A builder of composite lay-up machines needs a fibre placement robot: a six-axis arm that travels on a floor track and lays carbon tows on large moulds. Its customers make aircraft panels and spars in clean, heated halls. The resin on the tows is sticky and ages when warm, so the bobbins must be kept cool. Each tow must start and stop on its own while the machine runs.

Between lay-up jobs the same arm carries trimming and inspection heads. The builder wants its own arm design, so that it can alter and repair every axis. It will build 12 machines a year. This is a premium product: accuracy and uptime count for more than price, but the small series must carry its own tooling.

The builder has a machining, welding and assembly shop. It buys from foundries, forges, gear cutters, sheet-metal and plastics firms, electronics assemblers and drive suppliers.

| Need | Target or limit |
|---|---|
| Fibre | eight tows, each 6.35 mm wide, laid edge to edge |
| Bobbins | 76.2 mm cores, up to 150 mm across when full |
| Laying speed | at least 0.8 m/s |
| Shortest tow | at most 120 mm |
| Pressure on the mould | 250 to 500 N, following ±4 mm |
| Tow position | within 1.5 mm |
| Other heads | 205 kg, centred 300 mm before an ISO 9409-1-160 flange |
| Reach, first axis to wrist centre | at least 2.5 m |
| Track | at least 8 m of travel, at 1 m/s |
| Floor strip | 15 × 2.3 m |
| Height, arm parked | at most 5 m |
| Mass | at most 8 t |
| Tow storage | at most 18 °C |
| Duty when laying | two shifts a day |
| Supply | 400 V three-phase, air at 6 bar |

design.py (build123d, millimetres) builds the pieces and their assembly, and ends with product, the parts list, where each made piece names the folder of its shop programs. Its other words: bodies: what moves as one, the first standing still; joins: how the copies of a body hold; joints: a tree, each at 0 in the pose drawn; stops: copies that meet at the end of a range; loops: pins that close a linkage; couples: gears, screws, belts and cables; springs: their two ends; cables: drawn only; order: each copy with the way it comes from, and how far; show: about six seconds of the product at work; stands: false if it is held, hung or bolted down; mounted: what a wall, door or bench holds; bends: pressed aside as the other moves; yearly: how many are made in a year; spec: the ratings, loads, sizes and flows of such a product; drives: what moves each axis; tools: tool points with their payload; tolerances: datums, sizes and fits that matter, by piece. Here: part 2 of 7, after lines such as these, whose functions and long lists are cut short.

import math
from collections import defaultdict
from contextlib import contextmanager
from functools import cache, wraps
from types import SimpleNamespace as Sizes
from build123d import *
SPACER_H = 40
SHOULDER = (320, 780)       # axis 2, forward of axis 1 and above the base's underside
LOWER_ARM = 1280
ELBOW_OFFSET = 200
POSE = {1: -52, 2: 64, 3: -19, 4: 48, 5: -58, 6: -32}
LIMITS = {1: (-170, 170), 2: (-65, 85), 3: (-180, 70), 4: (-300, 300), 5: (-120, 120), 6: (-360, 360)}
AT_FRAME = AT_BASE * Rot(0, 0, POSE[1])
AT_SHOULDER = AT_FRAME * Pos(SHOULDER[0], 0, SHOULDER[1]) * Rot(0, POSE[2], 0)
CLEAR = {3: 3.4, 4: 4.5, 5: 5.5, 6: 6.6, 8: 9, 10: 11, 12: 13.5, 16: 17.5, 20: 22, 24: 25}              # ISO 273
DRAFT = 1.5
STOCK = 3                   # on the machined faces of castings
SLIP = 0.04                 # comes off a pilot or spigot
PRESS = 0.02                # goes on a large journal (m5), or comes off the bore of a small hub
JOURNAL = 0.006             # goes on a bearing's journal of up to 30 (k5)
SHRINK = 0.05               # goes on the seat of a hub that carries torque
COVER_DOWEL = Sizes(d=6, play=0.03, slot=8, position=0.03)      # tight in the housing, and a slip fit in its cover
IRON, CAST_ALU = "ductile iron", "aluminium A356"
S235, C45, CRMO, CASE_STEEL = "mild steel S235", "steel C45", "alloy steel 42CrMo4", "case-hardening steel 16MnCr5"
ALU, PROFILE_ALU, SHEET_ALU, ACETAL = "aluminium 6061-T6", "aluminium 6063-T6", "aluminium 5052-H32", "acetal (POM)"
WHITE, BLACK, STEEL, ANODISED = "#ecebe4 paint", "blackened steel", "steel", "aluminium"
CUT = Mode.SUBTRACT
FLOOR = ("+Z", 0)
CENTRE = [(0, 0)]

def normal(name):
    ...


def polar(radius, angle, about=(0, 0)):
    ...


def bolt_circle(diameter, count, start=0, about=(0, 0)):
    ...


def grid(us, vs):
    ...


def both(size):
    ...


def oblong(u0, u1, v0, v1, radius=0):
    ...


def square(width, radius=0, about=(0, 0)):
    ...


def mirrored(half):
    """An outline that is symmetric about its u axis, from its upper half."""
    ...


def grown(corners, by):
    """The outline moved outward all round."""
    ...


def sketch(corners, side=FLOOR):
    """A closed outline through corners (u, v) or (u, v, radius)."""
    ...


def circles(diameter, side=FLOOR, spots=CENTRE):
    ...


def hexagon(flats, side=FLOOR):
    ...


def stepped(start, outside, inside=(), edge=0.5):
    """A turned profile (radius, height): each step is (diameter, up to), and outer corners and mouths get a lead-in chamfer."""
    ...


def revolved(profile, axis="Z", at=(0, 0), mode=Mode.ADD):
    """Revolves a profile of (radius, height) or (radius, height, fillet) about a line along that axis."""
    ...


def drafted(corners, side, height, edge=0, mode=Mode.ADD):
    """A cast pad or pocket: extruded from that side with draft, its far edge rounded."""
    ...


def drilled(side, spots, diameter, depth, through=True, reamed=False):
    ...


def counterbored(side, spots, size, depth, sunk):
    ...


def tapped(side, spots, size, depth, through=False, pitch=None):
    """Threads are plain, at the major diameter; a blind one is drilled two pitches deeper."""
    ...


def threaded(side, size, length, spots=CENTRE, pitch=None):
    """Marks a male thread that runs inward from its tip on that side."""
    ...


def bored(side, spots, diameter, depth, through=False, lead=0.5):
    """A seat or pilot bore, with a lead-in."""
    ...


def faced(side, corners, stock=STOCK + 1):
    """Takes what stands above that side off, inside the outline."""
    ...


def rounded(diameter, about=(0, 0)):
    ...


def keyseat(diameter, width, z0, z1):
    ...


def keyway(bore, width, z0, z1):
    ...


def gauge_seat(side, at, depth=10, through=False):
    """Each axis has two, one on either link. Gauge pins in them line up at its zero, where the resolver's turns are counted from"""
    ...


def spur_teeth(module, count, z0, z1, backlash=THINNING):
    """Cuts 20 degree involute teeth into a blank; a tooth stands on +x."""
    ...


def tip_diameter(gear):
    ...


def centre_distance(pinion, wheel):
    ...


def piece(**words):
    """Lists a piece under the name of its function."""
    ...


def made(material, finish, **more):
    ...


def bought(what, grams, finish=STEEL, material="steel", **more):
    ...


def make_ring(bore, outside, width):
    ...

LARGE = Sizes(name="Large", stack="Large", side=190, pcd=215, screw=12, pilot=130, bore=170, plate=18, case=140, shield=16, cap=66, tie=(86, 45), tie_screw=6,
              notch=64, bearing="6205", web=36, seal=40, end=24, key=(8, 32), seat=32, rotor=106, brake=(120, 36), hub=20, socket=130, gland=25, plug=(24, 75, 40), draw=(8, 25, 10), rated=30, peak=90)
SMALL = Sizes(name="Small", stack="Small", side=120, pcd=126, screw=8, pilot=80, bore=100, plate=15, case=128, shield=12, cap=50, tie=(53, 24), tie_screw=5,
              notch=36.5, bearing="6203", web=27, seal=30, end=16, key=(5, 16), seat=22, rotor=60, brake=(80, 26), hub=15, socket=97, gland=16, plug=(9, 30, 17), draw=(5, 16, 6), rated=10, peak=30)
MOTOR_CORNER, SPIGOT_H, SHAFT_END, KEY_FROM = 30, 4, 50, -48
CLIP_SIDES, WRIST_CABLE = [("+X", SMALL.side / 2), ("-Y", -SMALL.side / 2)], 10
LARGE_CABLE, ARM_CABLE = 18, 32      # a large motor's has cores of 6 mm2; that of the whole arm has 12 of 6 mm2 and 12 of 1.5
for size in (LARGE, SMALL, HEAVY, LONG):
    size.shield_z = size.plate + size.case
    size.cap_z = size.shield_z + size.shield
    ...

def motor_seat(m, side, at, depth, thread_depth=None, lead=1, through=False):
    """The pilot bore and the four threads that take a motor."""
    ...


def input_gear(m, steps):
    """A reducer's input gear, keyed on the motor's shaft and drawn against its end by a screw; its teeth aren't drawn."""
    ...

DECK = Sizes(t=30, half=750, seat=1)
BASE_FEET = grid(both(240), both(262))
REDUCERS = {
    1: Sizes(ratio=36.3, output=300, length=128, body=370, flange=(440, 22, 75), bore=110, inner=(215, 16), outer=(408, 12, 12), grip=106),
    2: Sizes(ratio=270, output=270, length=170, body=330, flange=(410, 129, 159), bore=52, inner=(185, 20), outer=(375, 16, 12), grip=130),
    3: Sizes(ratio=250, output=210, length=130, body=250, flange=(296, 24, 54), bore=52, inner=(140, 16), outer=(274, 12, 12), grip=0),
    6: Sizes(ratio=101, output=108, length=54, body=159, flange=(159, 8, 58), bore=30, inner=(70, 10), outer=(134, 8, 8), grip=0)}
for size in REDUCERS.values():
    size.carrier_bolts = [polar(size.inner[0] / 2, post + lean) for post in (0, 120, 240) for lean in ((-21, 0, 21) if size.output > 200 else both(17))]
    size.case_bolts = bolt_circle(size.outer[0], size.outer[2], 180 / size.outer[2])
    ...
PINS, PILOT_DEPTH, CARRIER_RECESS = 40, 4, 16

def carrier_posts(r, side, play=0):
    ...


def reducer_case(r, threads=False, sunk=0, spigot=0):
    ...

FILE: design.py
def reducer_carrier(r, hollow=False):
    size = r.inner[1]
    with BuildPart() as part:
        revolved(stepped(0, [(r.output, r.discs[0])], edge=1))
        extrude(carrier_posts(r, ("+Z", r.discs[0])), r.discs[1] - r.discs[0])
        revolved(oblong(0, r.output / 2, r.discs[1], r.length))
        revolved(oblong(0, r.bore / 2, 0 if hollow else 12, r.length), mode=CUT)
        if hollow:
            revolved(oblong(0, 80, r.length - CARRIER_RECESS, r.length), mode=CUT)
        if r.grip:
            counterbored(("+Z", r.length), r.carrier_bolts, size, r.length, r.length - r.grip)
        else:
            tapped(("-Z", 0), r.carrier_bolts, size, 1.5 * size + 4)
    return part.part


def reducer_disc(r):
    tip = (r.output - r.race) / 2 - 0.3
    with BuildPart() as part:
        extrude(sketch([polar(tip - 0.4 * r.race * (k % 4 > 1), 90 * k / (PINS - 1)) for k in range(4 * (PINS - 1))]), (r.discs[1] - r.discs[0]) / 2 - 1)
        extrude(carrier_posts(r, FLOOR, 0.05) + circles(r.bore), r.length, mode=CUT)
    return part.part


def reducer_bearing(r):
    return make_ring(r.output + 0.1, r.output + 2 * r.race, r.race)


BASE_REDUCER = "hollow cycloidal reducer with spur input stage, 200:1, 4900 N m mean, 12250 N m at rest, start and stop"


@bought(BASE_REDUCER, 27000, WHITE)
def make_base_reducer_case():
    return reducer_case(REDUCERS[1], threads=True)


@bought(BASE_REDUCER, 28000)
def make_base_reducer_carrier():
    return reducer_carrier(REDUCERS[1], hollow=True)


@bought(BASE_REDUCER, 4500)
def make_base_reducer_disc():
    return reducer_disc(REDUCERS[1])


@bought(BASE_REDUCER, 1000)
def make_base_reducer_bearing():
    return reducer_bearing(REDUCERS[1])


SHOULDER_REDUCER = "cycloidal reducer 270:1, 7000 N m mean, 17500 N m at rest, start and stop"


@bought(SHOULDER_REDUCER, 34000, WHITE)
def make_shoulder_reducer_case():
    return reducer_case(REDUCERS[2])


@bought(SHOULDER_REDUCER, 36000)
def make_shoulder_reducer_carrier():
    return reducer_carrier(REDUCERS[2])


@bought(SHOULDER_REDUCER, 6000)
def make_shoulder_reducer_disc():
    return reducer_disc(REDUCERS[2])


@bought(SHOULDER_REDUCER, 750)
def make_shoulder_reducer_bearing():
    return reducer_bearing(REDUCERS[2])


ELBOW_REDUCER = "cycloidal reducer 250:1, 4900 N m mean, 12250 N m at rest, start and stop"


@bought(ELBOW_REDUCER, 17000, WHITE)
def make_elbow_reducer_case():
    return reducer_case(REDUCERS[3])


@bought(ELBOW_REDUCER, 20000)
def make_elbow_reducer_carrier():
    return reducer_carrier(REDUCERS[3])


@bought(ELBOW_REDUCER, 2700)
def make_elbow_reducer_disc():
    return reducer_disc(REDUCERS[3])


@bought(ELBOW_REDUCER, 320)
def make_elbow_reducer_bearing():
    return reducer_bearing(REDUCERS[3])


FLANGE_REDUCER = "cycloidal reducer 101:1, 650 N m mean, 1625 N m at rest, start and stop"


@bought(FLANGE_REDUCER, 3500, WHITE)
def make_flange_reducer_case():
    return reducer_case(REDUCERS[6], sunk=12, spigot=SMALL.pilot)


@bought(FLANGE_REDUCER, 2400)
def make_flange_reducer_carrier():
    return reducer_carrier(REDUCERS[6])


@bought(FLANGE_REDUCER, 300)
def make_flange_reducer_disc():
    return reducer_disc(REDUCERS[6])


@bought(FLANGE_REDUCER, 40)
def make_flange_reducer_bearing():
    return reducer_bearing(REDUCERS[6])


@bought(BASE_REDUCER, 1300)
def make_base_input_gear():
    return input_gear(LARGE, [CENTRE_GEAR_Z[0] - MOTOR_1_Z, (64, CENTRE_GEAR_Z[1] - MOTOR_1_Z), (46, -8)])


@bought(BASE_REDUCER, 12000)
def make_base_centre_gear():
    """It hangs on its bearing by the lip over the outer ring."""
    (z0, z1), seat = CENTRE_GEAR_Z, (CENTRE_BEARING[1] - PRESS) / 2
    with BuildPart() as part:
        revolved([(seat + 1, z0 - 15), (79.5, z0 - 15), (79.5, z0), (165, z0), (165, z0 - 4), (182, z0 - 4), (182, z1), (165, z1), (165, z0 + 12), (82, z0 + 12), (82, z1 + 5), (65, z1 + 5), (65, z1),
                  (seat, z1), (seat, z1 - CENTRE_BEARING[2]), (seat + 1, z1 - CENTRE_BEARING[2] - 2)])
    return part.part


@bought(SHOULDER_REDUCER, 1100)
def make_shoulder_input_gear():
    return input_gear(LARGE, [-110, (50, -8)])


@bought(ELBOW_REDUCER, 1900)
def make_elbow_input_gear():
    return input_gear(LARGE, [-200, (50, -150), (42, -8)])


@bought(FLANGE_REDUCER, 120)
def make_flange_input_gear():
    return input_gear(SMALL, [-56, (28, -20)])


# ---------------------------------------------------------------- Base and axis 1; x points forward, y to the arm's left
BASE_PLAN = mirrored([(410, 170, 70), (335, 362, 80), (-325, 362, 70), (-400, 290, 40)])
BASE = Sizes(deck=130, step=88, wall=13, neck=375, seat=214, foot_seat=40, box=300, box_top=210, bulkhead=-600)
REAR_BOX = [(-315, 0), (-320, 170, 20), (-355, BASE.box_top, 20), (-723, BASE.box_top, 6), (-646, 0)]
REAR_BOX_SECTION = [(BASE.box + 5, 0), (BASE.box, BASE.box_top + 1, 45), (-BASE.box, BASE.box_top + 1, 45), (-BASE.box - 5, 0)]
BASE_LID, LID_T = oblong(-590, -375, -215, 215, 15), 5
BASE_LID_SCREWS = grid((-578, -387), (-200, 0, 200))
CONNECTOR_PLATE = oblong(-240, 240, 25, 185, 8)
CONNECTOR_SCREWS = grid(both(226), (40, 170))
CONNECTORS = grid(both(55), [105])      # motor power, signals
BOARD = Sizes(length=130, width=90, t=1.6, holes=grid(both(59), both(39)))
BOARD_SPOTS, STANDOFF = grid([-482], (125, 15)), (4.2, 10)
MEASURING_PLUGS = Sizes(supply=(-56, 26, 270), bus=(58, 16, 90), resolvers=[(-58, -8, 270), (-50, -38, 0), (-30, -38, 0), (17.5, -38, 0), (37.5, -38, 0), (58, -20.5, 90)])
BRAKE_PLUGS = Sizes(supply=(-55, 24, 270), contactor=(-55, -16, 270), xs=range(-32, 49, 16), brake_y=-29, button_y=24, pitch=2.5)
BRAKE_BUTTONS = grid((-527, -482, -437), (-95, -145))
GUARD = Sizes(corners=oblong(-555, -409, -173, -67, 12), t=12, finger=24, screws=grid((-504.5, -459.5), [-120]))
BASE_DRAINS = [(340, 0), (0, -320), (-270, 110), (-270, -110)]
BASE_EARTH = (-660, -200)
STOP_PIN_AT = (0, 328)
# A plain bar in a deep socket. The drive's peak stresses it to 345 MPa; an overrun at full speed (3 kJ) bends it 13 degrees, and it is changed.
STOP_PIN = Sizes(d=60, top=350, mouth=BASE.deck + 4, socket=90, boss=108, screw_z=70)
RING = Sizes(z0=285, z1=380, floor=20, flange=22, outside=585, ribs=24, bolts=bolt_circle(552, 12, 7.5), dowels=bolt_circle(552, 2, 22.5))
CENTRE_GEAR_Z, CENTRE_BEARING = (339, 369), (110, 140, 16)
MOTOR_1_AT, MOTOR_1_Z = (-20, 214), 435
CABLE_TUBE = Sizes(d=110, collar=119, wall=5, z0=280, z1=406)
HARNESS = {3: LARGE_CABLE, 4: 12, 5: WRIST_CABLE, 6: WRIST_CABLE, 1: LARGE_CABLE, 2: LARGE_CABLE}      # each axis' cable, in the order of the lanes
# One clamp stands on spacers behind the power socket, and one lies on the turning frame, over the cable tube
HARNESS_CLAMP = Sizes(length=136, w=92, t=20, pitch=22, screws=grid(both(60), both(38)), spacer=(10, 60))
CLAMP_SPACERS = [(CONNECTORS[0][0] + u, CONNECTORS[0][1] + v) for u, v in HARNESS_CLAMP.screws]


def harness_lanes(pitch):
    return dict(zip(HARNESS, grid((-pitch, 0, pitch), both(pitch / 2))))


@made(S235, WHITE)
def make_base_spacer():
    with BuildPart() as part:
        revolved(stepped(-DECK.seat, [(196, SPACER_H)], [(25, SPACER_H)], edge=1.5))
    return part.part


def stop_pin_boss(mode):
    revolved([(0, 0), (STOP_PIN.boss / 2 + 4, 0), (STOP_PIN.boss / 2, STOP_PIN.mouth + STOCK), (0, STOP_PIN.mouth + STOCK)], at=STOP_PIN_AT, mode=mode)


@cache
def base_skin():
    with BuildPart() as part:
        drafted(BASE_PLAN, FLOOR, BASE.deck, 20)
        for x, y in BASE_FEET:
            drafted(square(400, 70, (x + math.copysign(75, x), y + math.copysign(105, y))), ("-Z", BASE.deck + 5), BASE.deck + 5 - BASE.step, 12, CUT)
        box = extrude(sketch(REAR_BOX, ("+Y", 0)), BASE.box + 10, both=True, mode=Mode.PRIVATE)
        add(box & extrude(sketch(REAR_BOX_SECTION, ("-X", 0)), 800, mode=Mode.PRIVATE))
        neck = BASE.neck / 2
        revolved([(0, 80), (neck + 32, 80), (neck + 30, 172, 10), (neck + 1, 172, 8), (neck, BASE.seat + STOCK), (0, BASE.seat + STOCK)])
        stop_pin_boss(Mode.ADD)
        for foot in BASE_FEET:
            revolved([(0, -STOCK), (68, -STOCK), (69, 0), (0, 0)], at=foot)
    return part.part


@cache
def base_room():
    wall = BASE.wall
    with BuildPart() as part:
        drafted(grown(BASE_PLAN, -wall), ("+Z", -30), 30 + BASE.step - wall, 10)
        drafted(oblong(-380, 390, -150, 150, 20), ("+Z", 20), BASE.deck - wall - 20, 10)
        drafted(oblong(-100, 100, -342, 342, 20), ("+Z", 21), BASE.deck - wall - 22, 10)
        revolved([(0, 30), (175, 30), (175, 130, 10), (140, 180, 10), (70, 180, 6), (68, 260), (0, 260)])
        inside = oblong(*both(BASE.box - wall), -30, BASE.box_top - wall, 32)
        extrude(sketch(inside, ("-X", -350)), -350 - BASE.bulkhead - wall)
        extrude(sketch(inside, ("-X", BASE.bulkhead)), 160)
        extrude(sketch(oblong(-200, 200, 55, 155, 20), ("-X", BASE.bulkhead + 20)), 30)
        drafted(grown(BASE_LID, -27), ("+Z", 190), 70)
        for foot in BASE_FEET:
            revolved([(0, -STOCK), (68, -STOCK), (69, 0), (72, BASE.step), (0, BASE.step)], at=foot, mode=CUT)
        stop_pin_boss(CUT)
        floor, r = STOP_PIN.mouth - STOP_PIN.socket + STOCK, STOP_PIN.d / 2 - STOCK
        revolved([(0, floor), (r - 3, floor, 4), (r, STOP_PIN.mouth + 2 * STOCK), (0, STOP_PIN.mouth + 2 * STOCK)], at=STOP_PIN_AT)
        for foot in BASE_FEET:
            revolved([(0, BASE.foot_seat + STOCK), (36, BASE.foot_seat + STOCK, 4), (38, BASE.step + 1), (36, BASE.step + 40), (0, BASE.step + 40)], at=foot)
    return part.part


@made(IRON, WHITE)
def make_base():
    reducer = REDUCERS[1]
    with BuildPart() as part:
        add(base_skin())
        add(base_room(), mode=CUT)
        for foot in BASE_FEET:
            faced(("-Z", 0), rounded(142, foot))
            faced(("+Z", BASE.foot_seat), rounded(56, foot))
        faced(("+Z", BASE.seat), rounded(BASE.neck + 6))
        faced(("+Z", STOP_PIN.mouth), rounded(STOP_PIN.boss + 8, STOP_PIN_AT))
        bored(("+Z", BASE.seat), CENTRE, reducer.output + SLIP, PILOT_DEPTH)
        tapped(("+Z", BASE.seat - PILOT_DEPTH), reducer.carrier_bolts, 16, 30, through=True)
        drilled(("+Z", BASE.foot_seat), BASE_FEET, CLEAR[24], BASE.foot_seat)
        bored(("+Z", STOP_PIN.mouth), [STOP_PIN_AT], STOP_PIN.d, STOP_PIN.socket, lead=1)
        tapped(("+Y", STOP_PIN_AT[1] + STOP_PIN.boss / 2 + 3), [(0, STOP_PIN.screw_z)], 10, 29, through=True)
        tapped(("+Z", BASE.box_top), BASE_LID_SCREWS + [BASE_EARTH], 6, BASE.wall, through=True)
        tapped(("-X", BASE.bulkhead), CONNECTOR_SCREWS, 6, BASE.wall, through=True)
        drilled(("+Z", BASE.deck), BASE_DRAINS, 8, BASE.wall + 2)
    return part.part


@made(SHEET_ALU, WHITE)
def make_base_lid():
    top = ("+Z", LID_T)
    with BuildPart() as part:
        extrude(sketch(BASE_LID), LID_T)
        drilled(top, BASE_LID_SCREWS, CLEAR[6], LID_T)
        drilled(top, BRAKE_BUTTONS, 16.2, LID_T)
        drilled(top, [(x + u, y + v) for x, y in BOARD_SPOTS for u, v in BOARD.holes], STANDOFF[0], LID_T)
        tapped(top, GUARD.screws, 4, LID_T, through=True)
    return part.part


@made(ALU, WHITE)
def make_button_guard():
    """The brake release buttons lie 6 under its face, each in a hole that takes one finger."""
    with BuildPart() as part:
        extrude(sketch(GUARD.corners), GUARD.t)
        drilled(("+Z", GUARD.t), BRAKE_BUTTONS, GUARD.finger, GUARD.t)
        drilled(("+Z", GUARD.t), GUARD.screws, CLEAR[4], GUARD.t)
    return part.part


@made(SHEET_ALU, "#1c1d1f paint")
def make_connector_plate():
    with BuildPart() as part:
        extrude(sketch(CONNECTOR_PLATE), 3)
        drilled(("+Z", 3), CONNECTOR_SCREWS + CLAMP_SPACERS, CLEAR[6], 3)
        drilled(("+Z", 3), CONNECTORS, 60.5, 3)
    return part.part


def panel_part(thread, inside, head):
    with BuildPart() as part:
        revolved(stepped(-inside, [(thread, 0), *head], edge=0))
        threaded(("-Z", -inside), thread, inside, pitch=1.5)
    return part.part


def panel_nut(thread, flats, height):
    with BuildPart() as part:
        extrude(hexagon(flats), height)
        tapped(("+Z", height), CENTRE, thread, height, through=True, pitch=1.5)
    return part.part


@bought("keyed bulkhead socket with plug M60, mixed insert, power contacts 630 V 70 A", 520, "#3a3c3f paint", "aluminium")
def make_base_socket():
    return panel_part(60, 24, [(76, 10), (66, 70), (36, 90)])


@bought("lock nut M60x1.5", 60, "zinc steel")
def make_socket_nut():
    return panel_nut(60, 70, 7)


@bought("split cable clamp 136x92x20, with rubber inserts for cables of 18, 18, 18, 12, 10 and 10", 480, "aluminium", "aluminium")
def make_harness_clamp():
    """Two screws of its own draw the halves onto the inserts, which grip each cable's jacket. They are one piece here"""
    c = HARNESS_CLAMP
    with BuildPart() as part:
        extrude(sketch(oblong(*both(c.length / 2), *both(c.w / 2), 8)), c.t)
        for number, lane in harness_lanes(c.pitch).items():
            drilled(("+Z", c.t), [lane], HARNESS[number], c.t)
        drilled(("+Z", c.t), c.screws, CLEAR[6], c.t)
    return part.part


@bought("hexagon spacer M6x60, tapped at both ends", 36, "zinc steel")
def make_clamp_spacer():
    flats, length = HARNESS_CLAMP.spacer
    with BuildPart() as part:
        extrude(hexagon(flats), length)
        for end in (("-Z", 0), ("+Z", length)):
            tapped(end, CENTRE, 6, 16)
    return part.part


@bought("push button 16 mm, 24 V 3 A, momentary", 14, "black plastic", "PA6")
def make_brake_button():
    return panel_part(16, 22, [(20, 3), (13, 6)])


@bought("lock nut M16x1.5", 4, "zinc steel")
def make_button_nut():
    return panel_nut(16, 20, 3)


def bare_board():
    with BuildPart() as part:
        extrude(sketch(oblong(*both(BOARD.length / 2), *both(BOARD.width / 2))), BOARD.t)
        drilled(("+Z", BOARD.t), BOARD.holes, 3.2, BOARD.t)
    return part.part


@made("FR4", "green plastic")
def make_measuring_board():
    return bare_board()


@made("FR4", "green plastic")
def make_brake_release_board():
    return bare_board()


@piece(bought="STANDOFF M3x10")
def make_standoff():
    return make_ring(3, *STANDOFF)


@made(C45, WHITE)
def make_stop_pin():
    with BuildPart() as part:
        revolved(stepped(-STOP_PIN.socket, [(STOP_PIN.d - 2 * SLIP, STOP_PIN.top - STOP_PIN.mouth)], edge=0))
        gauge_seat(("+Z", STOP_PIN.top - STOP_PIN.mouth), (0, 0))
    return part.part


@cache
def gear_ring_skin():
    z0, z1, edge = RING.z0 - STOCK, RING.z1 + STOCK, RING.outside / 2
    with BuildPart() as part:
        revolved([(182, z0), (262, z0, 6), (264, RING.z1 - RING.flange, 3), (edge - 0.7, RING.z1 - RING.flange), (edge, z1), (252, z1), (250, RING.z0 + RING.floor + STOCK, 6),
                  (182.7, RING.z0 + RING.floor + STOCK)])
        with PolarLocations(0, RING.ribs):
            add(drafted(oblong(256, edge - 2, -8, 8, 4), ("-Z", RING.z1 - 10), 80, mode=Mode.PRIVATE))
        drafted(oblong(-24, 24, -322, -258, 8), ("-Z", z1), 94)      # stop lug
    return part.part


@made(IRON, WHITE)
def make_gear_ring():
    reducer, floor = REDUCERS[1], ("+Z", RING.z0 + RING.floor)
    with BuildPart() as part:
        add(gear_ring_skin())
        faced(("-Z", RING.z0), rounded(540))
        faced(("+Z", RING.z1), rounded(660))
        faced(floor, rounded(440))
        bored(("-Z", RING.z0), CENTRE, reducer.body + SLIP, RING.floor + STOCK, through=True, lead=1)
        drilled(floor, reducer.case_bolts, CLEAR[12], RING.floor)
        drilled(("+Z", RING.z1), RING.bolts, CLEAR[12], RING.flange)
        drilled(("-Z", RING.z1 - RING.flange), RING.dowels, 10, RING.flange, reamed=True)      # reamed on into the turning frame, as a pair
        gauge_seat(("+Y", RING.outside / 2), (0, RING.z1 - RING.flange / 2))
    return part.part


@made(S235, STEEL)
def make_base_cable_tube():
    """Its collar stands on the reducer's carrier, and carries the centre bearing's inner ring."""
    t, floor = CABLE_TUBE, BASE.seat - PILOT_DEPTH + REDUCERS[1].length - CARRIER_RECESS
    with BuildPart() as part:
        revolved(stepped(t.z0, [(t.d + 2 * PRESS, floor), (t.collar, CENTRE_GEAR_Z[1] - CENTRE_BEARING[2]), (t.d + PRESS, t.z1)], [(t.d - 2 * t.wall, t.z1)], edge=1))
    return part.part


# ---------------------------------------------------------------- Turning frame and axis 2
TRUNNION, BALANCER_Y = (-285, 655), -110
EAR = (-31, -147)           # the balancer's pin, along and across the lower arm
FRAME = Sizes(floor=410, left=61, left_out=91, ring=550, ring_out=115, boss=480, seat=165, right=-290, right_out=-316, hub=-345, stud=-325)
CHEEK = [(-240, RING.z1 + 4), (350, RING.z1 + 4), (395, 490, 60), (415, 905, 88), (54, 790, 600), (-184, 765, 600), (-440, 785, 22), (-335, 610, 90), (-175, 505, 30), (-240, 450, 20)]
CHEEK_PANEL = [(-215, 560, 20), (-165, 490, 20), (225, 480, 20), (262, 560, 20), (250, 800, 20), (54, 768, 300), (-215, 748, 20)]
LEFT_WALL = [(-230, RING.z1 + 4), (370, RING.z1 + 4), (545, 640), (200, 790), (-130, 790, 30), (-180, 752, 40), (-345, 745, 60), (-345, 600, 50), (-230, 565, 30)]
LEG = [(170, 395, 15), (365, 395, 15), (500, 620, 15), (115, 620, 15)]
LEG_POCKET = [(205, 425, 15), (345, 425, 15), (405, 525, 15), (180, 535, 15)]
LIFT_BOSSES, CHEEK_HOLES = grid(both(131), [425]), grid((-127, 117), [622])
FRAME_CLAMP_HOLES, RING_CLAMP_HOLES = [(-170, 720), (-150, 540), (275, 470)], bolt_circle(508, 6, 0, SHOULDER)[:3]
FRAME_DRAINS = [(325, -260), (325, -110), (325, 35), (-205, -265), (180, -270)]
FRAME_OIL_PLUGS = [(-190, -110), (190, -110), (-150, 170)]
SUPPORT_BEARING, TRUNNION_BEARING = (60, 110, 28), (50, 68, 25)
# Each trunnion pin takes 23 kN at 17.5 from the can: 32 MPa of bending in the pin, and 210 at the mouth of its socket.
TRUNNION_PIN = Sizes(socket=20, bearing=5, head=76, screw_z=30, boss=92)
# Axes 2 and 3 each have a lug that lands squarely on a damper, 2 degrees past either end of the range; an iron abutment stands behind it
DAMPER = Sizes(length=50, w=40, h=20, web=8, screws=grid(both(14), [0]), overrun=2, abutment=50)
SHOULDER_STOP = Sizes(r=222, y=17, nose=18, gauge=(252, 100))
SHOULDER_DAMPERS = [(("+Z", SHOULDER[1] - DAMPER.h), (SHOULDER[0] + r, SHOULDER_STOP.y), 0) for r in both(SHOULDER_STOP.r)]
HUB_FACE, MOTOR_2_Y = 40, 250
COVER_PLUGS = bolt_circle(290, 2, 90)


def damper_threads(dampers):
    for side, at, turn in dampers:
        tapped(side, [polar(u, turn, at) for u, _ in DAMPER.screws], 6, 15)


@cache
def frame_skin():
    boss_r = TRUNNION_PIN.boss / 2
    with BuildPart() as part:
        revolved([(0, RING.z1 - STOCK), (295, RING.z1 - STOCK), (295, FRAME.floor, 8), (0, FRAME.floor)])
        extrude(sketch(oblong(-225, 345, -305, 80), ("+Z", RING.z1 + 5)), FRAME.floor - RING.z1 - 5)
        extrude(sketch(square(LARGE.side, 40, MOTOR_1_AT), ("+Z", RING.z1 + 5)), MOTOR_1_Z + STOCK - RING.z1 - 5)
        drafted(CHEEK, ("-Y", FRAME.right), FRAME.right - FRAME.right_out, 10)
        loft([sketch(CHEEK_PANEL, ("-Y", FRAME.right_out + 1)), sketch(grown(CHEEK_PANEL, -14), ("-Y", -334))], ruled=True)
        revolved([(0, -279), (70, -279), (76, -295), (76, FRAME.hub - STOCK, 5), (0, FRAME.hub - STOCK)], "Y", SHOULDER)
        revolved([(0, -281), (boss_r, -281), (boss_r + 1, -295), (boss_r, FRAME.stud - STOCK), (0, FRAME.stud - STOCK)], "Y", TRUNNION)
        for boss in LIFT_BOSSES:
            revolved([(0, -300), (36, -300), (34, -338, 6), (0, -338)], "Y", boss)
        drafted(LEFT_WALL, ("+Y", FRAME.left), FRAME.left_out - FRAME.left, 8)
        revolved(oblong(0, boss_r, 70, FRAME.left_out + 14 + STOCK), "Y", TRUNNION)
        drafted(LEG, ("+Y", 70), 70, 8)
        drafted(LEG_POCKET, ("-Y", 141), 52, 6, CUT)
        revolved([(0, FRAME.left), (FRAME.ring / 2, FRAME.left, 8), (FRAME.ring / 2 - 1.5, FRAME.ring_out, 12), (FRAME.boss / 2, FRAME.ring_out, 6),
                  (FRAME.boss / 2 - 1.5, FRAME.seat + STOCK), (0, FRAME.seat + STOCK)], "Y", SHOULDER)
        for (_, z), (x, y), _ in SHOULDER_DAMPERS:
            extrude(sketch([(FRAME.left + 10, z), (y - DAMPER.w / 2, z), (y - DAMPER.w / 2, z - 0.6 * DAMPER.abutment, 10), (FRAME.left + 10, z - 1.3 * DAMPER.abutment)], ("+X", x)),
                    DAMPER.length / 2 + 3, both=True)
    return part.part


@cache
def frame_room():
    with BuildPart() as part:
        revolved([(0, 30), (204, 30), (202, 128, 8), (162, 128), (160, 210), (0, 210)], "Y", SHOULDER)
        revolved([(0, -250), (48, -250), (45, -380), (0, -380)], "Y", SHOULDER)
        revolved([(0, -250), (41, -250), (38, -380), (0, -380)], "Y", (SHOULDER[0] + EAR[1], SHOULDER[1] + EAR[0]))      # reaches the balancer's pin
        revolved(oblong(0, TRUNNION_BEARING[1] / 2 - 2 * STOCK, -380, 150), "Y", TRUNNION)
        for at, radius in (((0, 0), 60), (MOTOR_1_AT, 39)):
            revolved(oblong(0, radius, 360, 450), at=at)
    return part.part


@made(IRON, WHITE)
def make_turning_frame():
    reducer, seat = REDUCERS[2], ("+Y", FRAME.seat)
    with BuildPart() as part:
        add(frame_skin())
        add(frame_room(), mode=CUT)
        faced(("-Z", RING.z1), rounded(600))
        bored(("-Z", RING.z1), CENTRE, CABLE_TUBE.d + 20, 12)
        tapped(("-Z", RING.z1), RING.bolts, 12, 21)
        drilled(("-Z", RING.z1), RING.dowels, 10, 16, through=False, reamed=True)
        faced(("+Z", MOTOR_1_Z), square(LARGE.side + 2, 41, MOTOR_1_AT))
        motor_seat(LARGE, ("+Z", MOTOR_1_Z), MOTOR_1_AT, SPIGOT_H + 2, lead=0)
        tapped(("+Z", FRAME.floor), FRAME_OIL_PLUGS, 10, FRAME.floor - RING.z1, through=True)
        tapped(("+Z", FRAME.floor), HARNESS_CLAMP.screws, 6, 13)
        drilled(("-Z", RING.z1 + 5), FRAME_DRAINS, 8, FRAME.floor - RING.z1 - 5)
        faced(seat, rounded(FRAME.boss + 4, SHOULDER))
        bored(seat, [SHOULDER], reducer.body + SLIP, 38, through=True, lead=1)
        tapped(seat, bolt_circle(reducer.outer[0], 12, 15, SHOULDER), 16, 27)
        faced(("-Y", FRAME.hub), rounded(160, SHOULDER))
        bored(("-Y", FRAME.hub), [SHOULDER], SUPPORT_BEARING[1], 50, lead=1)
        for side in (("-Y", FRAME.stud), ("+Y", 2 * BALANCER_Y - FRAME.stud)):
            depth = TRUNNION_REACH - TRUNNION_PIN.bearing
            faced(side, rounded(TRUNNION_PIN.boss + 6, TRUNNION))
            bored(side, [TRUNNION], TRUNNION_BEARING[1], depth)
            bored((side[0], side[1] - math.copysign(depth, side[1])), [TRUNNION], TRUNNION_BEARING[1] - 6, 2, through=True, lead=0)
        tapped(("-Y", -338), LIFT_BOSSES, 24, 30)
        tapped(("-Y", -334), CHEEK_HOLES, 12, 22)
        damper_threads(SHOULDER_DAMPERS)
        gauge_seat(("+Y", FRAME.ring_out), polar(*SHOULDER_STOP.gauge, SHOULDER), FRAME.ring_out - FRAME.left, through=True)
        drilled(("-Y", -335), FRAME_CLAMP_HOLES, 8, 46)
        drilled(("+Y", FRAME.left_out), FRAME_CLAMP_HOLES, 8, 30)
        drilled(("+Y", FRAME.ring_out), RING_CLAMP_HOLES, 8, FRAME.ring_out - FRAME.left)
    return part.part


@cache
def shoulder_cover_skin():
    with BuildPart() as part:
        revolved([(162, -STOCK), (205, -STOCK), (204, 25, 4), (170, 25, 4), (168, 38, 8), (131, 38, 5), (130, 55 + STOCK), (62, 55 + STOCK), (61, 24), (161, 24, 6)])
    return part.part


@made(CAST_ALU, WHITE)
def make_shoulder_cover():
    with BuildPart() as part:
        add(shoulder_cover_skin())
        faced(("-Z", 0), rounded(420))
        bored(("-Z", 0), CENTRE, REDUCERS[2].body + SLIP, 9)
        faced(("+Z", 55), rounded(266))
        motor_seat(LARGE, ("+Z", 55), (0, 0), 31, 20)
        drilled(("-Z", 0), REDUCERS[2].case_bolts, CLEAR[16], 25)
        tapped(("+Z", 38), COVER_PLUGS, 10, 14, through=True)
    return part.part


@made(CRMO, WHITE)
def make_support_shaft():
    """z runs outward from the lower arm's hub."""
    with BuildPart() as part:
        revolved(stepped(-20, [(50 - SLIP, 0), (SUPPORT_BEARING[0] + PRESS, 49), (72, 72), (130, 80)], [(CLEAR[16], 56), (28, 80)], edge=1))
    return part.part


def roller_bearing_ring(sizes, inner, width=None):
    """One ring of a bought roller bearing; the rollers count with the outer one."""
    bore, outside, wide = sizes
    middle, proud = bore + 0.35 * (outside - bore), ((width or wide) - wide) / 2
    with BuildPart() as part:
        revolved(oblong(bore / 2, middle / 2, -proud, wide + proud) if inner else oblong(middle / 2 + 0.05, outside / 2, 0, wide))
    return part.part


@bought("polyurethane buffer block 50x40x20, 95 Shore A, on a steel plate with two holes M6", 130, "black rubber", "rubber")
def make_damper():
    with BuildPart() as part:
        extrude(sketch(oblong(*both(DAMPER.length / 2), *both(DAMPER.w / 2), 3)), DAMPER.h)
        counterbored(("+Z", DAMPER.h), DAMPER.screws, 6, DAMPER.h, DAMPER.h - DAMPER.web)
    return part.part


@bought("screw plug M10 with O-ring", 12, "zinc steel")
def make_oil_plug():
    with BuildPart() as part:
        revolved(stepped(-9, [(10, 0), (15, 3)], edge=0))
        extrude(hexagon(5, ("-Z", 3)), 5, mode=CUT)
        threaded(("-Z", -9), 10, 9)
    return part.part


# ---------------------------------------------------------------- Balancer
CAN = Sizes(d=324, wall=9, rear=-125, front=345, floor=325, nose=362, flange=390, half=168, flange_t=22)
CAN_BOLTS = [polar(178, middle + lean) for middle in (90, 270) for lean in (-51, -17, 17, 51)]
CAN_VENTS = bolt_circle(140, 4, 45)

TRUNNION_REACH = BALANCER_Y - FRAME.stud - CAN.half
# Two M12 rods through the nose draw the piston in from the springs' free length, and hold it while the pins go in or come out; the cover carries no load.
JACKING_HOLES = bolt_circle(74, 2, 90)
ROD = Sizes(d=40, length=488, shank=95, piston=24)
EAR_BEARING, EAR_W, EAR_SLOT = (40, 80, 23), 36, 50
ROD_BUSH = (ROD.d, 50, 35)
PIN_AT = (Pos(SHOULDER[0], 0, SHOULDER[1]) * Rot(0, POSE[2], 0) * Pos(EAR[1], 0, EAR[0])).position
PIN_REACH = math.hypot(PIN_AT.X - TRUNNION[0], PIN_AT.Z - TRUNNION[1])
AT_BALANCER = AT_FRAME * Pos(TRUNNION[0], BALANCER_Y, TRUNNION[1]) * Rot(0, -math.degrees(math.atan2(PIN_AT.Z - TRUNNION[1], PIN_AT.X - TRUNNION[0])), 0)
PISTON_X = PIN_REACH - ROD.shank - ROD.length
SPRING_FREE, SPRING_FITTED = 505, CAN.floor - PISTON_X
# Together 207 N/mm: 13 kN with the arm upright, 45 kN and 6700 N m at 85 degrees.
OUTER_SPRING, INNER_SPRING, CORE_SPRING = Sizes(outer=270, wire=30, coils=6.25), Sizes(outer=205, wire=24, coils=8.25), Sizes(outer=152, wire=18, coils=10.5)


def can_flange(side, thickness, taper=0):
    extrude((circles(CAN.flange, side)[0] & sketch(oblong(*both(CAN.half - 2), *both(CAN.flange)), side)).face(), thickness, dir=normal(side[0]), taper=taper)


@cache
def balancer_can_skin():
    r = CAN.d / 2
    with BuildPart() as part:
        revolved([(0, CAN.rear), (r, CAN.rear), (r, CAN.front, 22), (52, CAN.front + 4, 5), (51, CAN.nose + STOCK), (0, CAN.nose + STOCK)], "X")
        can_flange(("+X", CAN.rear - STOCK), CAN.flange_t + STOCK)
        revolved([(0, -CAN.half - STOCK), (44, -CAN.half - STOCK), (50, 0), (44, CAN.half + STOCK), (0, CAN.half + STOCK)], "Y")
    return part.part


@cache
def balancer_can_room():
    r = CAN.d / 2 - CAN.wall
    with BuildPart() as part:
        revolved([(0, CAN.rear - 30), (r, CAN.rear - 30), (r, CAN.floor, 14), (21, CAN.floor), (21, CAN.nose + 30), (0, CAN.nose + 30)], "X")
        for y in both(138):
            revolved([(0, y), (40, y), (48, 1.2 * y), (0, 1.2 * y)], "Y", mode=CUT)
    return part.part


@made(IRON, WHITE)
def make_balancer_can():
    with BuildPart() as part:
        add(balancer_can_skin())
        add(balancer_can_room(), mode=CUT)
        faced(("-X", CAN.rear), rounded(CAN.flange + 10))
        faced(("+X", CAN.nose), rounded(110))
        bored(("+X", CAN.nose), CENTRE, ROD_BUSH[1], CAN.nose - CAN.floor, through=True)
        for side in (("+Y", CAN.half), ("-Y", -CAN.half)):
            faced(side, rounded(96))
            bored(side, CENTRE, TRUNNION_BEARING[0], TRUNNION_PIN.socket)
            tapped((side[0], side[1] - math.copysign(TRUNNION_PIN.socket, side[1])), CENTRE, 8, 10, through=True)
        drilled(("+X", CAN.nose), JACKING_HOLES, CLEAR[12], CAN.nose - CAN.floor)
        tapped(("+X", CAN.rear + CAN.flange_t), CAN_BOLTS, 10, CAN.flange_t, through=True)
        drilled(("+X", CAN.front + 4), CAN_VENTS, 6, 24)
    return part.part


@cache
def balancer_cover_skin():
    with BuildPart() as part:
        can_flange(("-X", STOCK), 16 + STOCK, DRAFT)
        revolved([(0, -10), (150, -10), (148, -28, 8), (80, -30, 20), (60, -52, 20), (0, -52)], "X")
        revolved([(0, 5), (141, 5), (139, -18, 6), (75, -20, 30), (56, -42, 10), (0, -42)], "X", mode=CUT)
    return part.part


@made(CAST_ALU, WHITE)
def make_balancer_cover():
    with BuildPart() as part:
        add(balancer_cover_skin())
        faced(("+X", 0), rounded(CAN.flange + 10))
        drilled(("+X", 0), CAN_BOLTS, CLEAR[10], 16)
        drilled(("-X", -30), bolt_circle(220, 2), 6, 12)      # vents
    return part.part


@made("hardened shaft steel", "chrome")
def make_balancer_rod():
    with BuildPart() as part:
        extrude(circles(ROD.d), ROD.length)
        for end in (("-Z", 0), ("+Z", ROD.length)):
            tapped(end, CENTRE, 24, 42)
    return part.part


@made(C45, BLACK)
def make_balancer_piston():
    with BuildPart() as part:
        revolved(stepped(-ROD.piston, [(268, 0), (CORE_SPRING.outer - 2 * CORE_SPRING.wire - 2, 12)], [(CLEAR[24], 0), (ROD.d + 0.1, 12)], edge=1))
        tapped(("+Z", 12), [(z, y) for y, z in JACKING_HOLES], 12, ROD.piston + 12, through=True)
    return part.part


@made(C45, BLACK)
def make_link_ear():
    with BuildPart() as part:
        extrude(sketch(mirrored([(52, 52, 52), (-30, 52, 52), (-62, 24, 25), (-ROD.shank, 24)])), EAR_W / 2, both=True)
        bored(("+Z", EAR_W / 2), CENTRE, EAR_BEARING[1], (EAR_W + EAR_BEARING[2]) / 2)
        bored(("+Z", -EAR_BEARING[2] / 2), CENTRE, 72, (EAR_W - EAR_BEARING[2]) / 2, through=True, lead=0)
        tapped(("-X", -ROD.shank), CENTRE, 24, 34)
    return part.part


@piece(bought="ROD M24x65")
def make_rod_stud():
    with BuildPart() as part:
        extrude(circles(24, ("-Z", 0)), 65)
    return part.part


@bought("wrapped plain bush 40x50x35, bronze with PTFE", 190, "bronze", "bronze")
def make_rod_bush():
    return make_ring(ROD_BUSH[0] + 0.08, *ROD_BUSH[1:])


@made("spring steel", BLACK)
def make_outer_spring():
    return make_ring(OUTER_SPRING.outer - 2 * OUTER_SPRING.wire, OUTER_SPRING.outer, SPRING_FITTED)


@made("spring steel", BLACK)
def make_inner_spring():
    return make_ring(INNER_SPRING.outer - 2 * INNER_SPRING.wire, INNER_SPRING.outer, SPRING_FITTED)


@made("spring steel", BLACK)
def make_core_spring():
    return make_ring(CORE_SPRING.outer - 2 * CORE_SPRING.wire, CORE_SPRING.outer, SPRING_FITTED)


@made(CRMO, STEEL)
def make_trunnion_pin():
    """Takes its bearing on the bench, and is pressed to the floor of the can's socket; its screw only keeps it there. z = 0 is the can's face."""
    p, (journal, _, width), top = TRUNNION_PIN, TRUNNION_BEARING, TRUNNION_REACH + 8
    with BuildPart() as part:
        revolved(stepped(-p.socket, [(journal + PRESS, p.bearing + width), (journal + 6, TRUNNION_REACH + 0.2), (p.head, top)], [(CLEAR[8], p.screw_z), (15, top)], edge=1))
    return part.part


@made(CRMO, STEEL)
def make_ear_pin():
    length, head = EAR_SLOT + 50.2, 58
    with BuildPart() as part:
        revolved(stepped(-30, [(24, -6), (20, 0), (EAR_BEARING[0] + PRESS, length), (head, length + 12)], edge=1))
        threaded(("-Z", -30), 24, 24)
        for side in (("+X", 20.5), ("-X", -20.5)):
            faced(side, oblong(*both(head / 2), length - 0.5, length + 13), head / 2 - 20)
    return part.part


# ---------------------------------------------------------------- Lower arm; x runs from axis 2 to axis 3, y forward, z to the left
AT_LOWER_ARM = AT_SHOULDER * Plane((0, 0, 0), x_dir=(0, 0, 1), z_dir=(0, 1, 0)).location
ARM_OUTLINE = [(-88, -88, 86), (120, -88, 300), (300, -30, 420), (760, -168, 2200), (1468, -195, 186), (1468, 200, 186), (850, 168, 5000), (230, 218, 500), (-88, 95, 100)]
ARM_FLANKS = [(-150, -270), (260, -270, 2500), (1000, -342, 1500), (1230, -342, 500), (1520, -296), (1520, -205), (1000, -205, 700), (200, -8, 500), (-150, -8)]
ARM = Sizes(wall=11, parting=-232, near_edge=34, far_edge=22, support=-274, elbow_face=-200, elbow_seat=-226, opening=236, lug=-185)
EAR_LUG = [(-88, -60), (-88, -222, 55), (110, -165, 200), (203, -72, 150), (290, -30), (200, 0)]
ARM_HOLES = [(490, -25), (490, 130), (1072, -29), (1072, 69)]
ARM_CABLE_HOLE = (20, -52)
ARM_STRAP = Sizes(at=(660, 50), z=-113, screws=grid([0], both(75)), w=30, t=4)
STRAP_BOSSES = [(ARM_STRAP.at[0] + x, ARM_STRAP.at[1] + y) for x, y in ARM_STRAP.screws]
ELBOW_STOP = Sizes(r=179, y=-174)


def sculpted(outline, flanks, parting, near_edge, far_edge):
    """A drafted body with that outline seen along z and those flanks seen along y, rounded all along both rims."""
    slab, halves = Solid.extrude(sketch(flanks, ("+Y", -500)), (0, 1000, 0)), []
    for name, radius in (("-Z", near_edge), ("+Z", far_edge)):
        half = (drafted(outline, (name, parting), 260, mode=Mode.PRIVATE) & slab).solid()
        walls = [face for face in half.faces() if abs(face.normal_at().Z) < 0.1]
        halves.append(half.fillet(radius, [e for face in walls for e in face.edges() if all(abs(v.Z - parting) > 1 for v in e.vertices())]))
    add(halves)


def stop_lug(radius, first, last, about=(0, 0), nose=0):
    """A sector as long as a damper, whose flanks lie at these angles."""
    inner, outer = radius - DAMPER.length / 2, radius + DAMPER.length / 2 + 2
    return [polar(inner, first, about), polar(outer, first, about), polar(outer + nose, (first + last) / 2, about), polar(outer, last, about), polar(inner, last, about)]


@cache
def lower_arm_skin():
    first, last = -90 - LIMITS[2][0] + DAMPER.overrun, 90 - LIMITS[2][1] - DAMPER.overrun
    with BuildPart() as part:
        sculpted(ARM_OUTLINE, ARM_FLANKS, ARM.parting, ARM.near_edge, ARM.far_edge)
        revolved([(0, -30), (60, -30), (150, 4, 10), (149, HUB_FACE + STOCK), (0, HUB_FACE + STOCK)])
        revolved([(0, ARM.support - STOCK), (46, ARM.support - STOCK), (48, -262), (0, -262)])
        revolved([(0, -212), (124, -212), (122, ARM.elbow_face + STOCK), (0, ARM.elbow_face + STOCK)], at=(LOWER_ARM, 0))
        drafted(EAR_LUG, ("-Z", BALANCER_Y - EAR_SLOT / 2), 46, 10)
        drafted(EAR_LUG, ("+Z", BALANCER_Y + EAR_SLOT / 2), 32, 10)
        revolved([(0, ARM.lug - STOCK), (36, ARM.lug - STOCK), (38, -170), (0, -170)], at=EAR)
        for boss in STRAP_BOSSES:
            revolved([(0, ARM_STRAP.z - 16), (18, ARM_STRAP.z - 16), (16, ARM_STRAP.z + STOCK), (0, ARM_STRAP.z + STOCK)], at=boss)
        extrude(sketch([polar(120, first - 14), *stop_lug(SHOULDER_STOP.r, first, last, nose=SHOULDER_STOP.nose), polar(120, last + 14)], ("-Z", SHOULDER_STOP.y + DAMPER.w / 2)), DAMPER.w + 25)
        extrude(sketch(stop_lug(ELBOW_STOP.r, 90 + LIMITS[3][1] + DAMPER.overrun, 360 + LIMITS[3][0] - DAMPER.overrun, (LOWER_ARM, 0)), ("-Z", ELBOW_STOP.y + DAMPER.w / 2)), DAMPER.w + 16)
    return part.part


@cache
def lower_arm_room():
    with BuildPart() as part:
        sculpted(grown(ARM_OUTLINE, -ARM.wall), grown(ARM_FLANKS, -ARM.wall), ARM.parting, ARM.near_edge - ARM.wall, ARM.far_edge - ARM.wall)
        revolved([(0, -275), (44, -275), (36, -218, 6), (0, -218)], mode=CUT)
        revolved([(0, -210), (112, -210), (104, ARM.elbow_seat - STOCK), (0, ARM.elbow_seat - STOCK)], at=(LOWER_ARM, 0), mode=CUT)
        drafted(oblong(1066, 1190, -15, 85, 15), ("-Z", -210), 17, mode=CUT)      # thick under the lug of axis 3
        drafted(oblong(30, 130, -100, -42, 12), ("-Z", 0), 181, mode=CUT)      # feeds the ear's lugs from the hub
        revolved([(0, -60), (52, -60), (48, 90), (0, 90)])
        revolved([(0, -260), (ARM.opening / 2 + 2, -260), (ARM.opening / 2 - 2, -400), (0, -400)], at=(LOWER_ARM, 0))
        revolved(oblong(0, 24, -130, -60), "X", ARM_CABLE_HOLE)
        drafted(oblong(965, 1060, -70, 70, 45), ("+Z", -235), 85)      # core window
    return part.part


@made(IRON, WHITE)
def make_lower_arm():
    elbow = (LOWER_ARM, 0)
    with BuildPart() as part:
        add(lower_arm_skin())
        add(lower_arm_room(), mode=CUT)
        faced(("+Z", HUB_FACE), rounded(306))
        bored(("+Z", HUB_FACE), CENTRE, REDUCERS[2].output + SLIP, PILOT_DEPTH)
        tapped(("+Z", HUB_FACE - PILOT_DEPTH), REDUCERS[2].carrier_bolts, 20, 33)
        faced(("+Z", ARM.elbow_face), rounded(252, elbow))
        bored(("+Z", ARM.elbow_face), [elbow], REDUCERS[3].output + SLIP, PILOT_DEPTH)
        faced(("-Z", ARM.elbow_seat), rounded(180, elbow))
        drilled(("+Z", ARM.elbow_face - PILOT_DEPTH), [(LOWER_ARM + x, y) for x, y in REDUCERS[3].carrier_bolts], CLEAR[16], 22)
        faced(("-Z", ARM.support), rounded(98))
        bored(("-Z", ARM.support), CENTRE, 50, 21)
        tapped(("-Z", ARM.support + 21), CENTRE, 16, 35, through=True)
        faced(("-Z", ARM.lug), rounded(78, EAR))
        bored(("-Z", ARM.lug), [EAR], EAR_BEARING[0] + SLIP, 50, through=True)
        tapped(("-Z", BALANCER_Y + EAR_SLOT / 2), [EAR], 24, 32, through=True)
        gauge_seat(("+Z", SHOULDER_STOP.y + DAMPER.w / 2), polar(*SHOULDER_STOP.gauge)[::-1])
        gauge_seat(("+X", ARM_OUTLINE[4][0]), (0, ARM.parting - 8), ARM.wall - 3)
        for boss in STRAP_BOSSES:
            faced(("+Z", ARM_STRAP.z), rounded(38, boss))
        tapped(("+Z", ARM_STRAP.z), STRAP_BOSSES, 8, 22, through=True)
        for hole in ARM_HOLES:
            drilled(("+Z", -70 if hole[0] < 600 else -200), [hole], 8, 40)
            drilled(("-Z", -300 if hole[0] < 600 else -345), [hole], 8, 30)
    return part.part


@made(S235, WHITE)
def make_arm_strap():
    """A bridge that the user's cables are tied to."""
    s = ARM_STRAP
    with BuildPart() as part:
        extrude(sketch(oblong(*both(s.w / 2), *both(s.screws[1][1] + s.w / 2), 6)), s.t)
        drilled(("+Z", s.t), s.screws, CLEAR[8], s.t)
    return part.part


# ---------------------------------------------------------------- Arm housing and axis 4
TUBE_AT, MOTOR_4_AT = (0, ELBOW_OFFSET), (200, 175)
MOTOR_PINION, FIRST_WHEEL = (1.5, 22), (1.5, 77)      # module, teeth
SECOND_PINION, SECOND_WHEEL = (2, 17), (2, 68)
THIRD_PINION, TUBE_WHEEL = (2.5, 17), (2.5, 102)


def bearing_of(a, b):
    return math.degrees(math.atan2(b[1] - a[1], b[0] - a[0]))


def meeting(a, reach_a, b, reach_b):
    """The shaft that lies at these distances from two others, left of the line from a to b."""
    apart = math.dist(a, b)
    return polar(reach_a, bearing_of(a, b) + math.degrees(math.acos((apart ** 2 + reach_a ** 2 - reach_b ** 2) / (2 * apart * reach_a))), a)


SECOND_SHAFT_AT = polar(centre_distance(MOTOR_PINION, FIRST_WHEEL), 94, MOTOR_4_AT)
THIRD_SHAFT_AT = meeting(TUBE_AT, centre_distance(THIRD_PINION, TUBE_WHEEL), SECOND_SHAFT_AT, centre_distance(SECOND_PINION, SECOND_WHEEL))
GEAR_CASE = [(-156, 25, 154), (286, 80, 80), (286, 392, 125), (100, 392, 150), (-156, 325, 150)]
GEAR_CASE_SCREWS = [(-144, 200), (-98, 94.5), (60, 64), (200, 81.5), (274, 170), (266, 308), (150, 380), (-20, 348)]
HOUSE = Sizes(front=235, collar=270, barrel=224, case_front=-123, floor=-145, rim=-204, motor_4=-118, drum=376, right=-150, left=62, motor_3=75, cover=-280, hood=-345)
ELBOW_DAMPERS = [(("-X", DAMPER.h), (ELBOW_STOP.y, ELBOW_STOP.r), 90), (("-Z", DAMPER.h), (ELBOW_STOP.r, ELBOW_STOP.y), 0)]
ABUTMENT = (DAMPER.h, DAMPER.h + DAMPER.abutment), [ELBOW_STOP.r + u for u in both(DAMPER.length / 2 + 1)]
ELBOW_ABUTMENTS = [oblong(*xs, *zs, 3) for xs, zs in (ABUTMENT, ABUTMENT[::-1])]
GEAR_CASE_DOWELS = [(-146, 170), (276, 245)]
TUBE_BEARING, COUNTERSHAFT_BEARING = (150, 210, 38), (25, 52, 15)
CASE_PLUGS, DRUM_PLUGS = [(143, 113), (206, 314)], [polar(112, angle) for angle in (0, 270)]
COVER_HOLES = [(40, 330), (205, 320), (200, 130)]
SADDLE_SCREWS = [polar(121, angle, TUBE_AT) for angle in (45, 75, 105)]
HOOD_SCREWS = bolt_circle(196, 4, 45, TUBE_AT)
TWIN_CLAMP = Sizes(at=(155, 140), w=36, length=30, h=30, cables=13.5, pitch=20)      # on the gear cover's back, beside the hood
TUBE_RIM = Sizes(face=60, web=31, recess=200)      # the tube wheel's teeth stand out behind its web, into the gear cover
COUNTERSHAFT = Sizes(length=TUBE_RIM.face + 58, journal=25, seat=28, key=(8, 18), wheel=20, stage=TUBE_RIM.face + 21)      # stage: where the second wheel begins
COVER_SEAT = HOUSE.floor + 2 * COUNTERSHAFT_BEARING[2] - COUNTERSHAFT.length      # the mouths of the gear cover's bearing seats
SHAFT_JOINT, TUBE_JOINT, WRIST_LENGTH = 80, 373, 480      # the tube is in three lengths, which the lathe takes
SHAFT_BOLTS, WHEEL_BOLTS, WRIST_BOLTS = bolt_circle(102, 8), bolt_circle(135, 12, 15), bolt_circle(207, 12, 15)


@cache
def arm_housing_skin():
    r, seat = HOUSE.drum / 2, REDUCERS[3].flange[0] / 2
    with BuildPart() as part:
        drafted(GEAR_CASE, ("+X", HOUSE.rim - STOCK), HOUSE.case_front - HOUSE.rim + STOCK, 12)
        revolved([(0, -130), (128, -130), (126, -92, 10), (HOUSE.barrel / 2, -80, 10), (HOUSE.barrel / 2, 135, 20), (HOUSE.collar / 2, 165, 14), (HOUSE.collar / 2, HOUSE.front + STOCK),
                  (0, HOUSE.front + STOCK)], "X", TUBE_AT)
        revolved([(0, HOUSE.right - STOCK), (seat, HOUSE.right - STOCK), (seat + 1, HOUSE.right + 1), (r - 2, HOUSE.right + 1), (r + 2, 0), (r, HOUSE.left, 30), (0, HOUSE.left)], "Y")
        for corners in ELBOW_ABUTMENTS:
            extrude(sketch(corners, ("+Y", ELBOW_STOP.y - DAMPER.w / 2)), 3 * DAMPER.w)
        drafted(square(LARGE.side, 40), ("+Y", 50), HOUSE.motor_3 + STOCK - 50)
        extrude(sketch(square(SMALL.side, 36, MOTOR_4_AT), ("+X", -130)), HOUSE.motor_4 + STOCK + 130)
    return part.part


@cache
def arm_housing_room():
    with BuildPart() as part:
        revolved([(0, -190), (119, -190), (121, -122), (172, -122, 10), (174, 46, 20), (61, 46), (60, 120), (0, 120)], "Y")
        revolved(oblong(0, 106, -200, 200), "X", TUBE_AT, CUT)
        extrude(sketch(grown(GEAR_CASE, 2), ("-X", HOUSE.case_front + 2)), 100, mode=CUT)
        revolved([(0, -130), (120, -130), (128, -120), (128, -70, 4), (0, -70)], "Y")
        drafted(grown(GEAR_CASE, -19), ("+X", -240), 240 + HOUSE.floor - STOCK, 5)
        revolved([(0, -160), (101, -160), (101, -104), (86, -90), (86, 160), (101, 177), (101, 280), (0, 280)], "X", TUBE_AT)
    return part.part


@made(IRON, WHITE)
def make_arm_housing():
    reducer, floor, right = REDUCERS[3], ("-X", HOUSE.floor), ("-Y", HOUSE.right)
    with BuildPart() as part:
        add(arm_housing_skin())
        add(arm_housing_room(), mode=CUT)
        faced(("-X", HOUSE.rim), grown(GEAR_CASE, 4))
        faced(floor, grown(GEAR_CASE, -23), 10)
        bored(floor, [TUBE_AT], TUBE_BEARING[1], TUBE_BEARING[2], lead=1)
        bored(floor, [SECOND_SHAFT_AT, THIRD_SHAFT_AT], 52, 15)
        bored(("-X", HOUSE.floor + 15), [SECOND_SHAFT_AT, THIRD_SHAFT_AT], 44, 1.5, lead=0)
        tapped(("-X", HOUSE.rim), GEAR_CASE_SCREWS, 8, 20)
        drilled(("-X", HOUSE.rim), GEAR_CASE_DOWELS, COVER_DOWEL.d, 13, through=False, reamed=True)
        faced(("+X", HOUSE.front), rounded(HOUSE.collar + 6, TUBE_AT))
        bored(("+X", HOUSE.front), [TUBE_AT], TUBE_BEARING[1], TUBE_BEARING[2] + 17, lead=1)
        tapped(("+X", HOUSE.front), SADDLE_SCREWS, 10, 20)
        faced(("+X", HOUSE.motor_4), square(SMALL.side + 6, 41, MOTOR_4_AT))
        motor_seat(SMALL, ("+X", HOUSE.motor_4), MOTOR_4_AT, HOUSE.motor_4 - HOUSE.floor)
        tapped(("+X", HOUSE.case_front), CASE_PLUGS, 10, HOUSE.case_front - HOUSE.floor, through=True)
        faced(right, rounded(reducer.flange[0] + 4))
        bored(right, CENTRE, reducer.body + SLIP, 32, through=True, lead=1)
        tapped(right, reducer.case_bolts, 12, 21)
        damper_threads(ELBOW_DAMPERS)
        gauge_seat(("+Z", HOUSE.drum / 2 - 1), (0, HOUSE.right + 14))
        gauge_seat(("-Z", ELBOW_OFFSET - HOUSE.collar / 2), (HOUSE.front - 10, 0))
        faced(("+Y", HOUSE.motor_3), square(LARGE.side + 2, 41))
        motor_seat(LARGE, ("+Y", HOUSE.motor_3), (0, 0), 30, 20)
        tapped(("+Y", HOUSE.left), DRUM_PLUGS, 10, 16, through=True)
    return part.part


@cache
def gear_cover_skin():
    depth = HOUSE.rim + STOCK - HOUSE.cover
    with BuildPart() as part:
        drafted(GEAR_CASE, ("-X", HOUSE.rim + STOCK), depth, 9)
        drafted(grown(GEAR_CASE, -19), ("-X", HOUSE.rim + STOCK), depth - 14, 8, CUT)
        for at, d in ((SECOND_SHAFT_AT, 66), (THIRD_SHAFT_AT, 66)):
            revolved([(0, HOUSE.cover + 5), (d / 2 + 2, HOUSE.cover + 5), (d / 2, COVER_SEAT + STOCK), (22, COVER_SEAT + STOCK), (20, HOUSE.cover + 14, 6), (0, HOUSE.cover + 14)], "X", at)
        for at in COVER_HOLES[:2] + HOOD_SCREWS + [TWIN_CLAMP.at]:      # bosses keep these threads out of the oil
            revolved([(0, HOUSE.cover + 5), (13, HOUSE.cover + 5), (12, HOUSE.cover + 30, 4), (0, HOUSE.cover + 30)], "X", at)
        revolved([(0, HOUSE.cover), (38, HOUSE.cover), (39, HOUSE.cover + 20), (0, HOUSE.cover + 20)], "X", TUBE_AT, CUT)
    return part.part


def dowel_slot(first, second):
    """The second dowel's slot points at the first, so that their distance is free."""
    along, r = bearing_of(first, second), (COVER_DOWEL.d + COVER_DOWEL.play) / 2
    return [(*polar(v, along + 90, polar(u, along, second)), r) for u, v, _ in oblong(*both(COVER_DOWEL.slot / 2), *both(r))]


@made(CAST_ALU, WHITE)
def make_gear_cover():
    with BuildPart() as part:
        add(gear_cover_skin())
        faced(("+X", HOUSE.rim), grown(GEAR_CASE, 4))
        for at in (SECOND_SHAFT_AT, THIRD_SHAFT_AT):
            faced(("+X", COVER_SEAT), rounded(72, at))
        bored(("+X", COVER_SEAT), [SECOND_SHAFT_AT, THIRD_SHAFT_AT], 52, 15)
        bored(("-X", HOUSE.cover), [TUBE_AT], 90, 10)
        counterbored(("-X", HOUSE.cover), GEAR_CASE_SCREWS, 8, HOUSE.rim - HOUSE.cover, 21)
        tapped(("-X", HOUSE.cover), COVER_HOLES[:2], 10, 18)
        tapped(("-X", HOUSE.cover), COVER_HOLES[2:], 10, 14, through=True)
        tapped(("-X", HOUSE.cover), HOOD_SCREWS + [TWIN_CLAMP.at], 6, 14)
        drilled(("+X", HOUSE.rim), GEAR_CASE_DOWELS[:1], COVER_DOWEL.d + COVER_DOWEL.play, 10, through=False, reamed=True)
        faced(("+X", HOUSE.rim - 10), dowel_slot(*GEAR_CASE_DOWELS), 10)
    return part.part


@made("PA12", WHITE)
def make_cable_hood():
    height = HOUSE.cover - HOUSE.hood
    spots = [(y, z - ELBOW_OFFSET) for y, z in HOOD_SCREWS]
    with BuildPart() as part:
        revolved([(108, 0), (112, 0), (104, height, 24), (0, height), (0, height - 4), (100.5, height - 4, 20)])
        extrude(circles(22, spots=spots), 48)
        counterbored(("+Z", height), spots, 6, height, height - 8)
        extrude(sketch(oblong(-20, 20, -20, 52, 12), ("-Y", -80)), 40, mode=CUT)
    return part.part


@bought("twin cable clamp DIN 3015-3 for two cables of 10, with rubber inserts and cover plate", 70, "aluminium", "aluminium")
def make_twin_clamp():
    """Its screw draws the halves onto the cables, which run along y. They are one piece here"""
    c = TWIN_CLAMP
    with BuildPart() as part:
        extrude(sketch(oblong(*both(c.w / 2), 0, c.h, 3), ("+Y", 0)), c.length / 2, both=True)
        drilled(("+Y", c.length / 2), grid(both(c.pitch / 2), [c.cables]), WRIST_CABLE, c.length)
        drilled(("+Z", c.h), CENTRE, CLEAR[6], c.h)
    return part.part


def keyed_wheel(gear, bore, key_width, width, hub):
    with BuildPart() as part:
        revolved(stepped(0, [(tip_diameter(gear), width)] + [(38, width + hub)] * bool(hub), [(bore, width + hub)]))
        keyway(bore, key_width, 0, width + hub)
        spur_teeth(*gear, 0, width)
    return part.part


@made(CRMO, STEEL)
def make_motor_pinion():
    return keyed_wheel(MOTOR_PINION, SMALL.end - PRESS, SMALL.key[0], 21, 0)


@made(CRMO, STEEL)
def make_first_wheel():
    return keyed_wheel(FIRST_WHEEL, COUNTERSHAFT.seat, COUNTERSHAFT.key[0], COUNTERSHAFT.wheel, 1.5)


@made(CRMO, STEEL)
def make_second_wheel():
    return keyed_wheel(SECOND_WHEEL, COUNTERSHAFT.seat, COUNTERSHAFT.key[0], COUNTERSHAFT.wheel, 1.5)


@made(CRMO, STEEL)
def make_second_shaft():
    c = COUNTERSHAFT
    teeth = c.stage - 2, c.stage + c.wheel
    with BuildPart() as part:
        revolved(stepped(0, [(c.journal + JOURNAL, 15), (c.seat + SHRINK, 37), (28.8, teeth[0]), (tip_diameter(SECOND_PINION), teeth[1]), (28.8, c.length - 15), (c.journal + JOURNAL, c.length)]))
        keyseat(c.seat, c.key[0], 18, 18 + c.key[1])
        spur_teeth(*SECOND_PINION, *teeth)
    return part.part


@made(CASE_STEEL, STEEL)
def make_third_shaft():
    c = COUNTERSHAFT
    teeth = 17, 18 + TUBE_RIM.face
    with BuildPart() as part:
        revolved(stepped(0, [(c.journal + JOURNAL, 15), (32, teeth[0]), (tip_diameter(THIRD_PINION), teeth[1]), (35, c.stage), (c.seat + SHRINK, c.length - 15), (c.journal + JOURNAL, c.length)]))
        keyseat(c.seat, c.key[0], c.stage + 2, c.stage + 2 + c.key[1])
        spur_teeth(*THIRD_PINION, *teeth)
    return part.part


@made(CASE_STEEL, STEEL)
def make_tube_wheel():
    front = HOUSE.floor - 3
    rear, web = front - TUBE_RIM.face, front - TUBE_RIM.web
    with BuildPart() as part:
        revolved(stepped(rear, [(tip_diameter(TUBE_WHEEL), front), (168, HOUSE.floor), (120 - SLIP, HOUSE.floor + 5)], [(TUBE_RIM.recess, web), (70, HOUSE.floor + 5)], edge=1))
        counterbored(("-Z", web), WHEEL_BOLTS, 8, HOUSE.floor - web, 9)
        spur_teeth(*TUBE_WHEEL, rear, front)
    return part.part


@made(C45, STEEL)
def make_rear_shaft():
    with BuildPart() as part:
        revolved(stepped(HOUSE.floor, [(TUBE_BEARING[0] + PRESS, HOUSE.floor + 40), (146, SHAFT_JOINT), (130 - SLIP, SHAFT_JOINT + 4)], [(120, 40), (80, SHAFT_JOINT + 4)], edge=1))
        tapped(("-Z", HOUSE.floor), WHEEL_BOLTS, 8, 18)
        drilled(("+Z", SHAFT_JOINT + 4), SHAFT_BOLTS, CLEAR[10], 44)
    return part.part
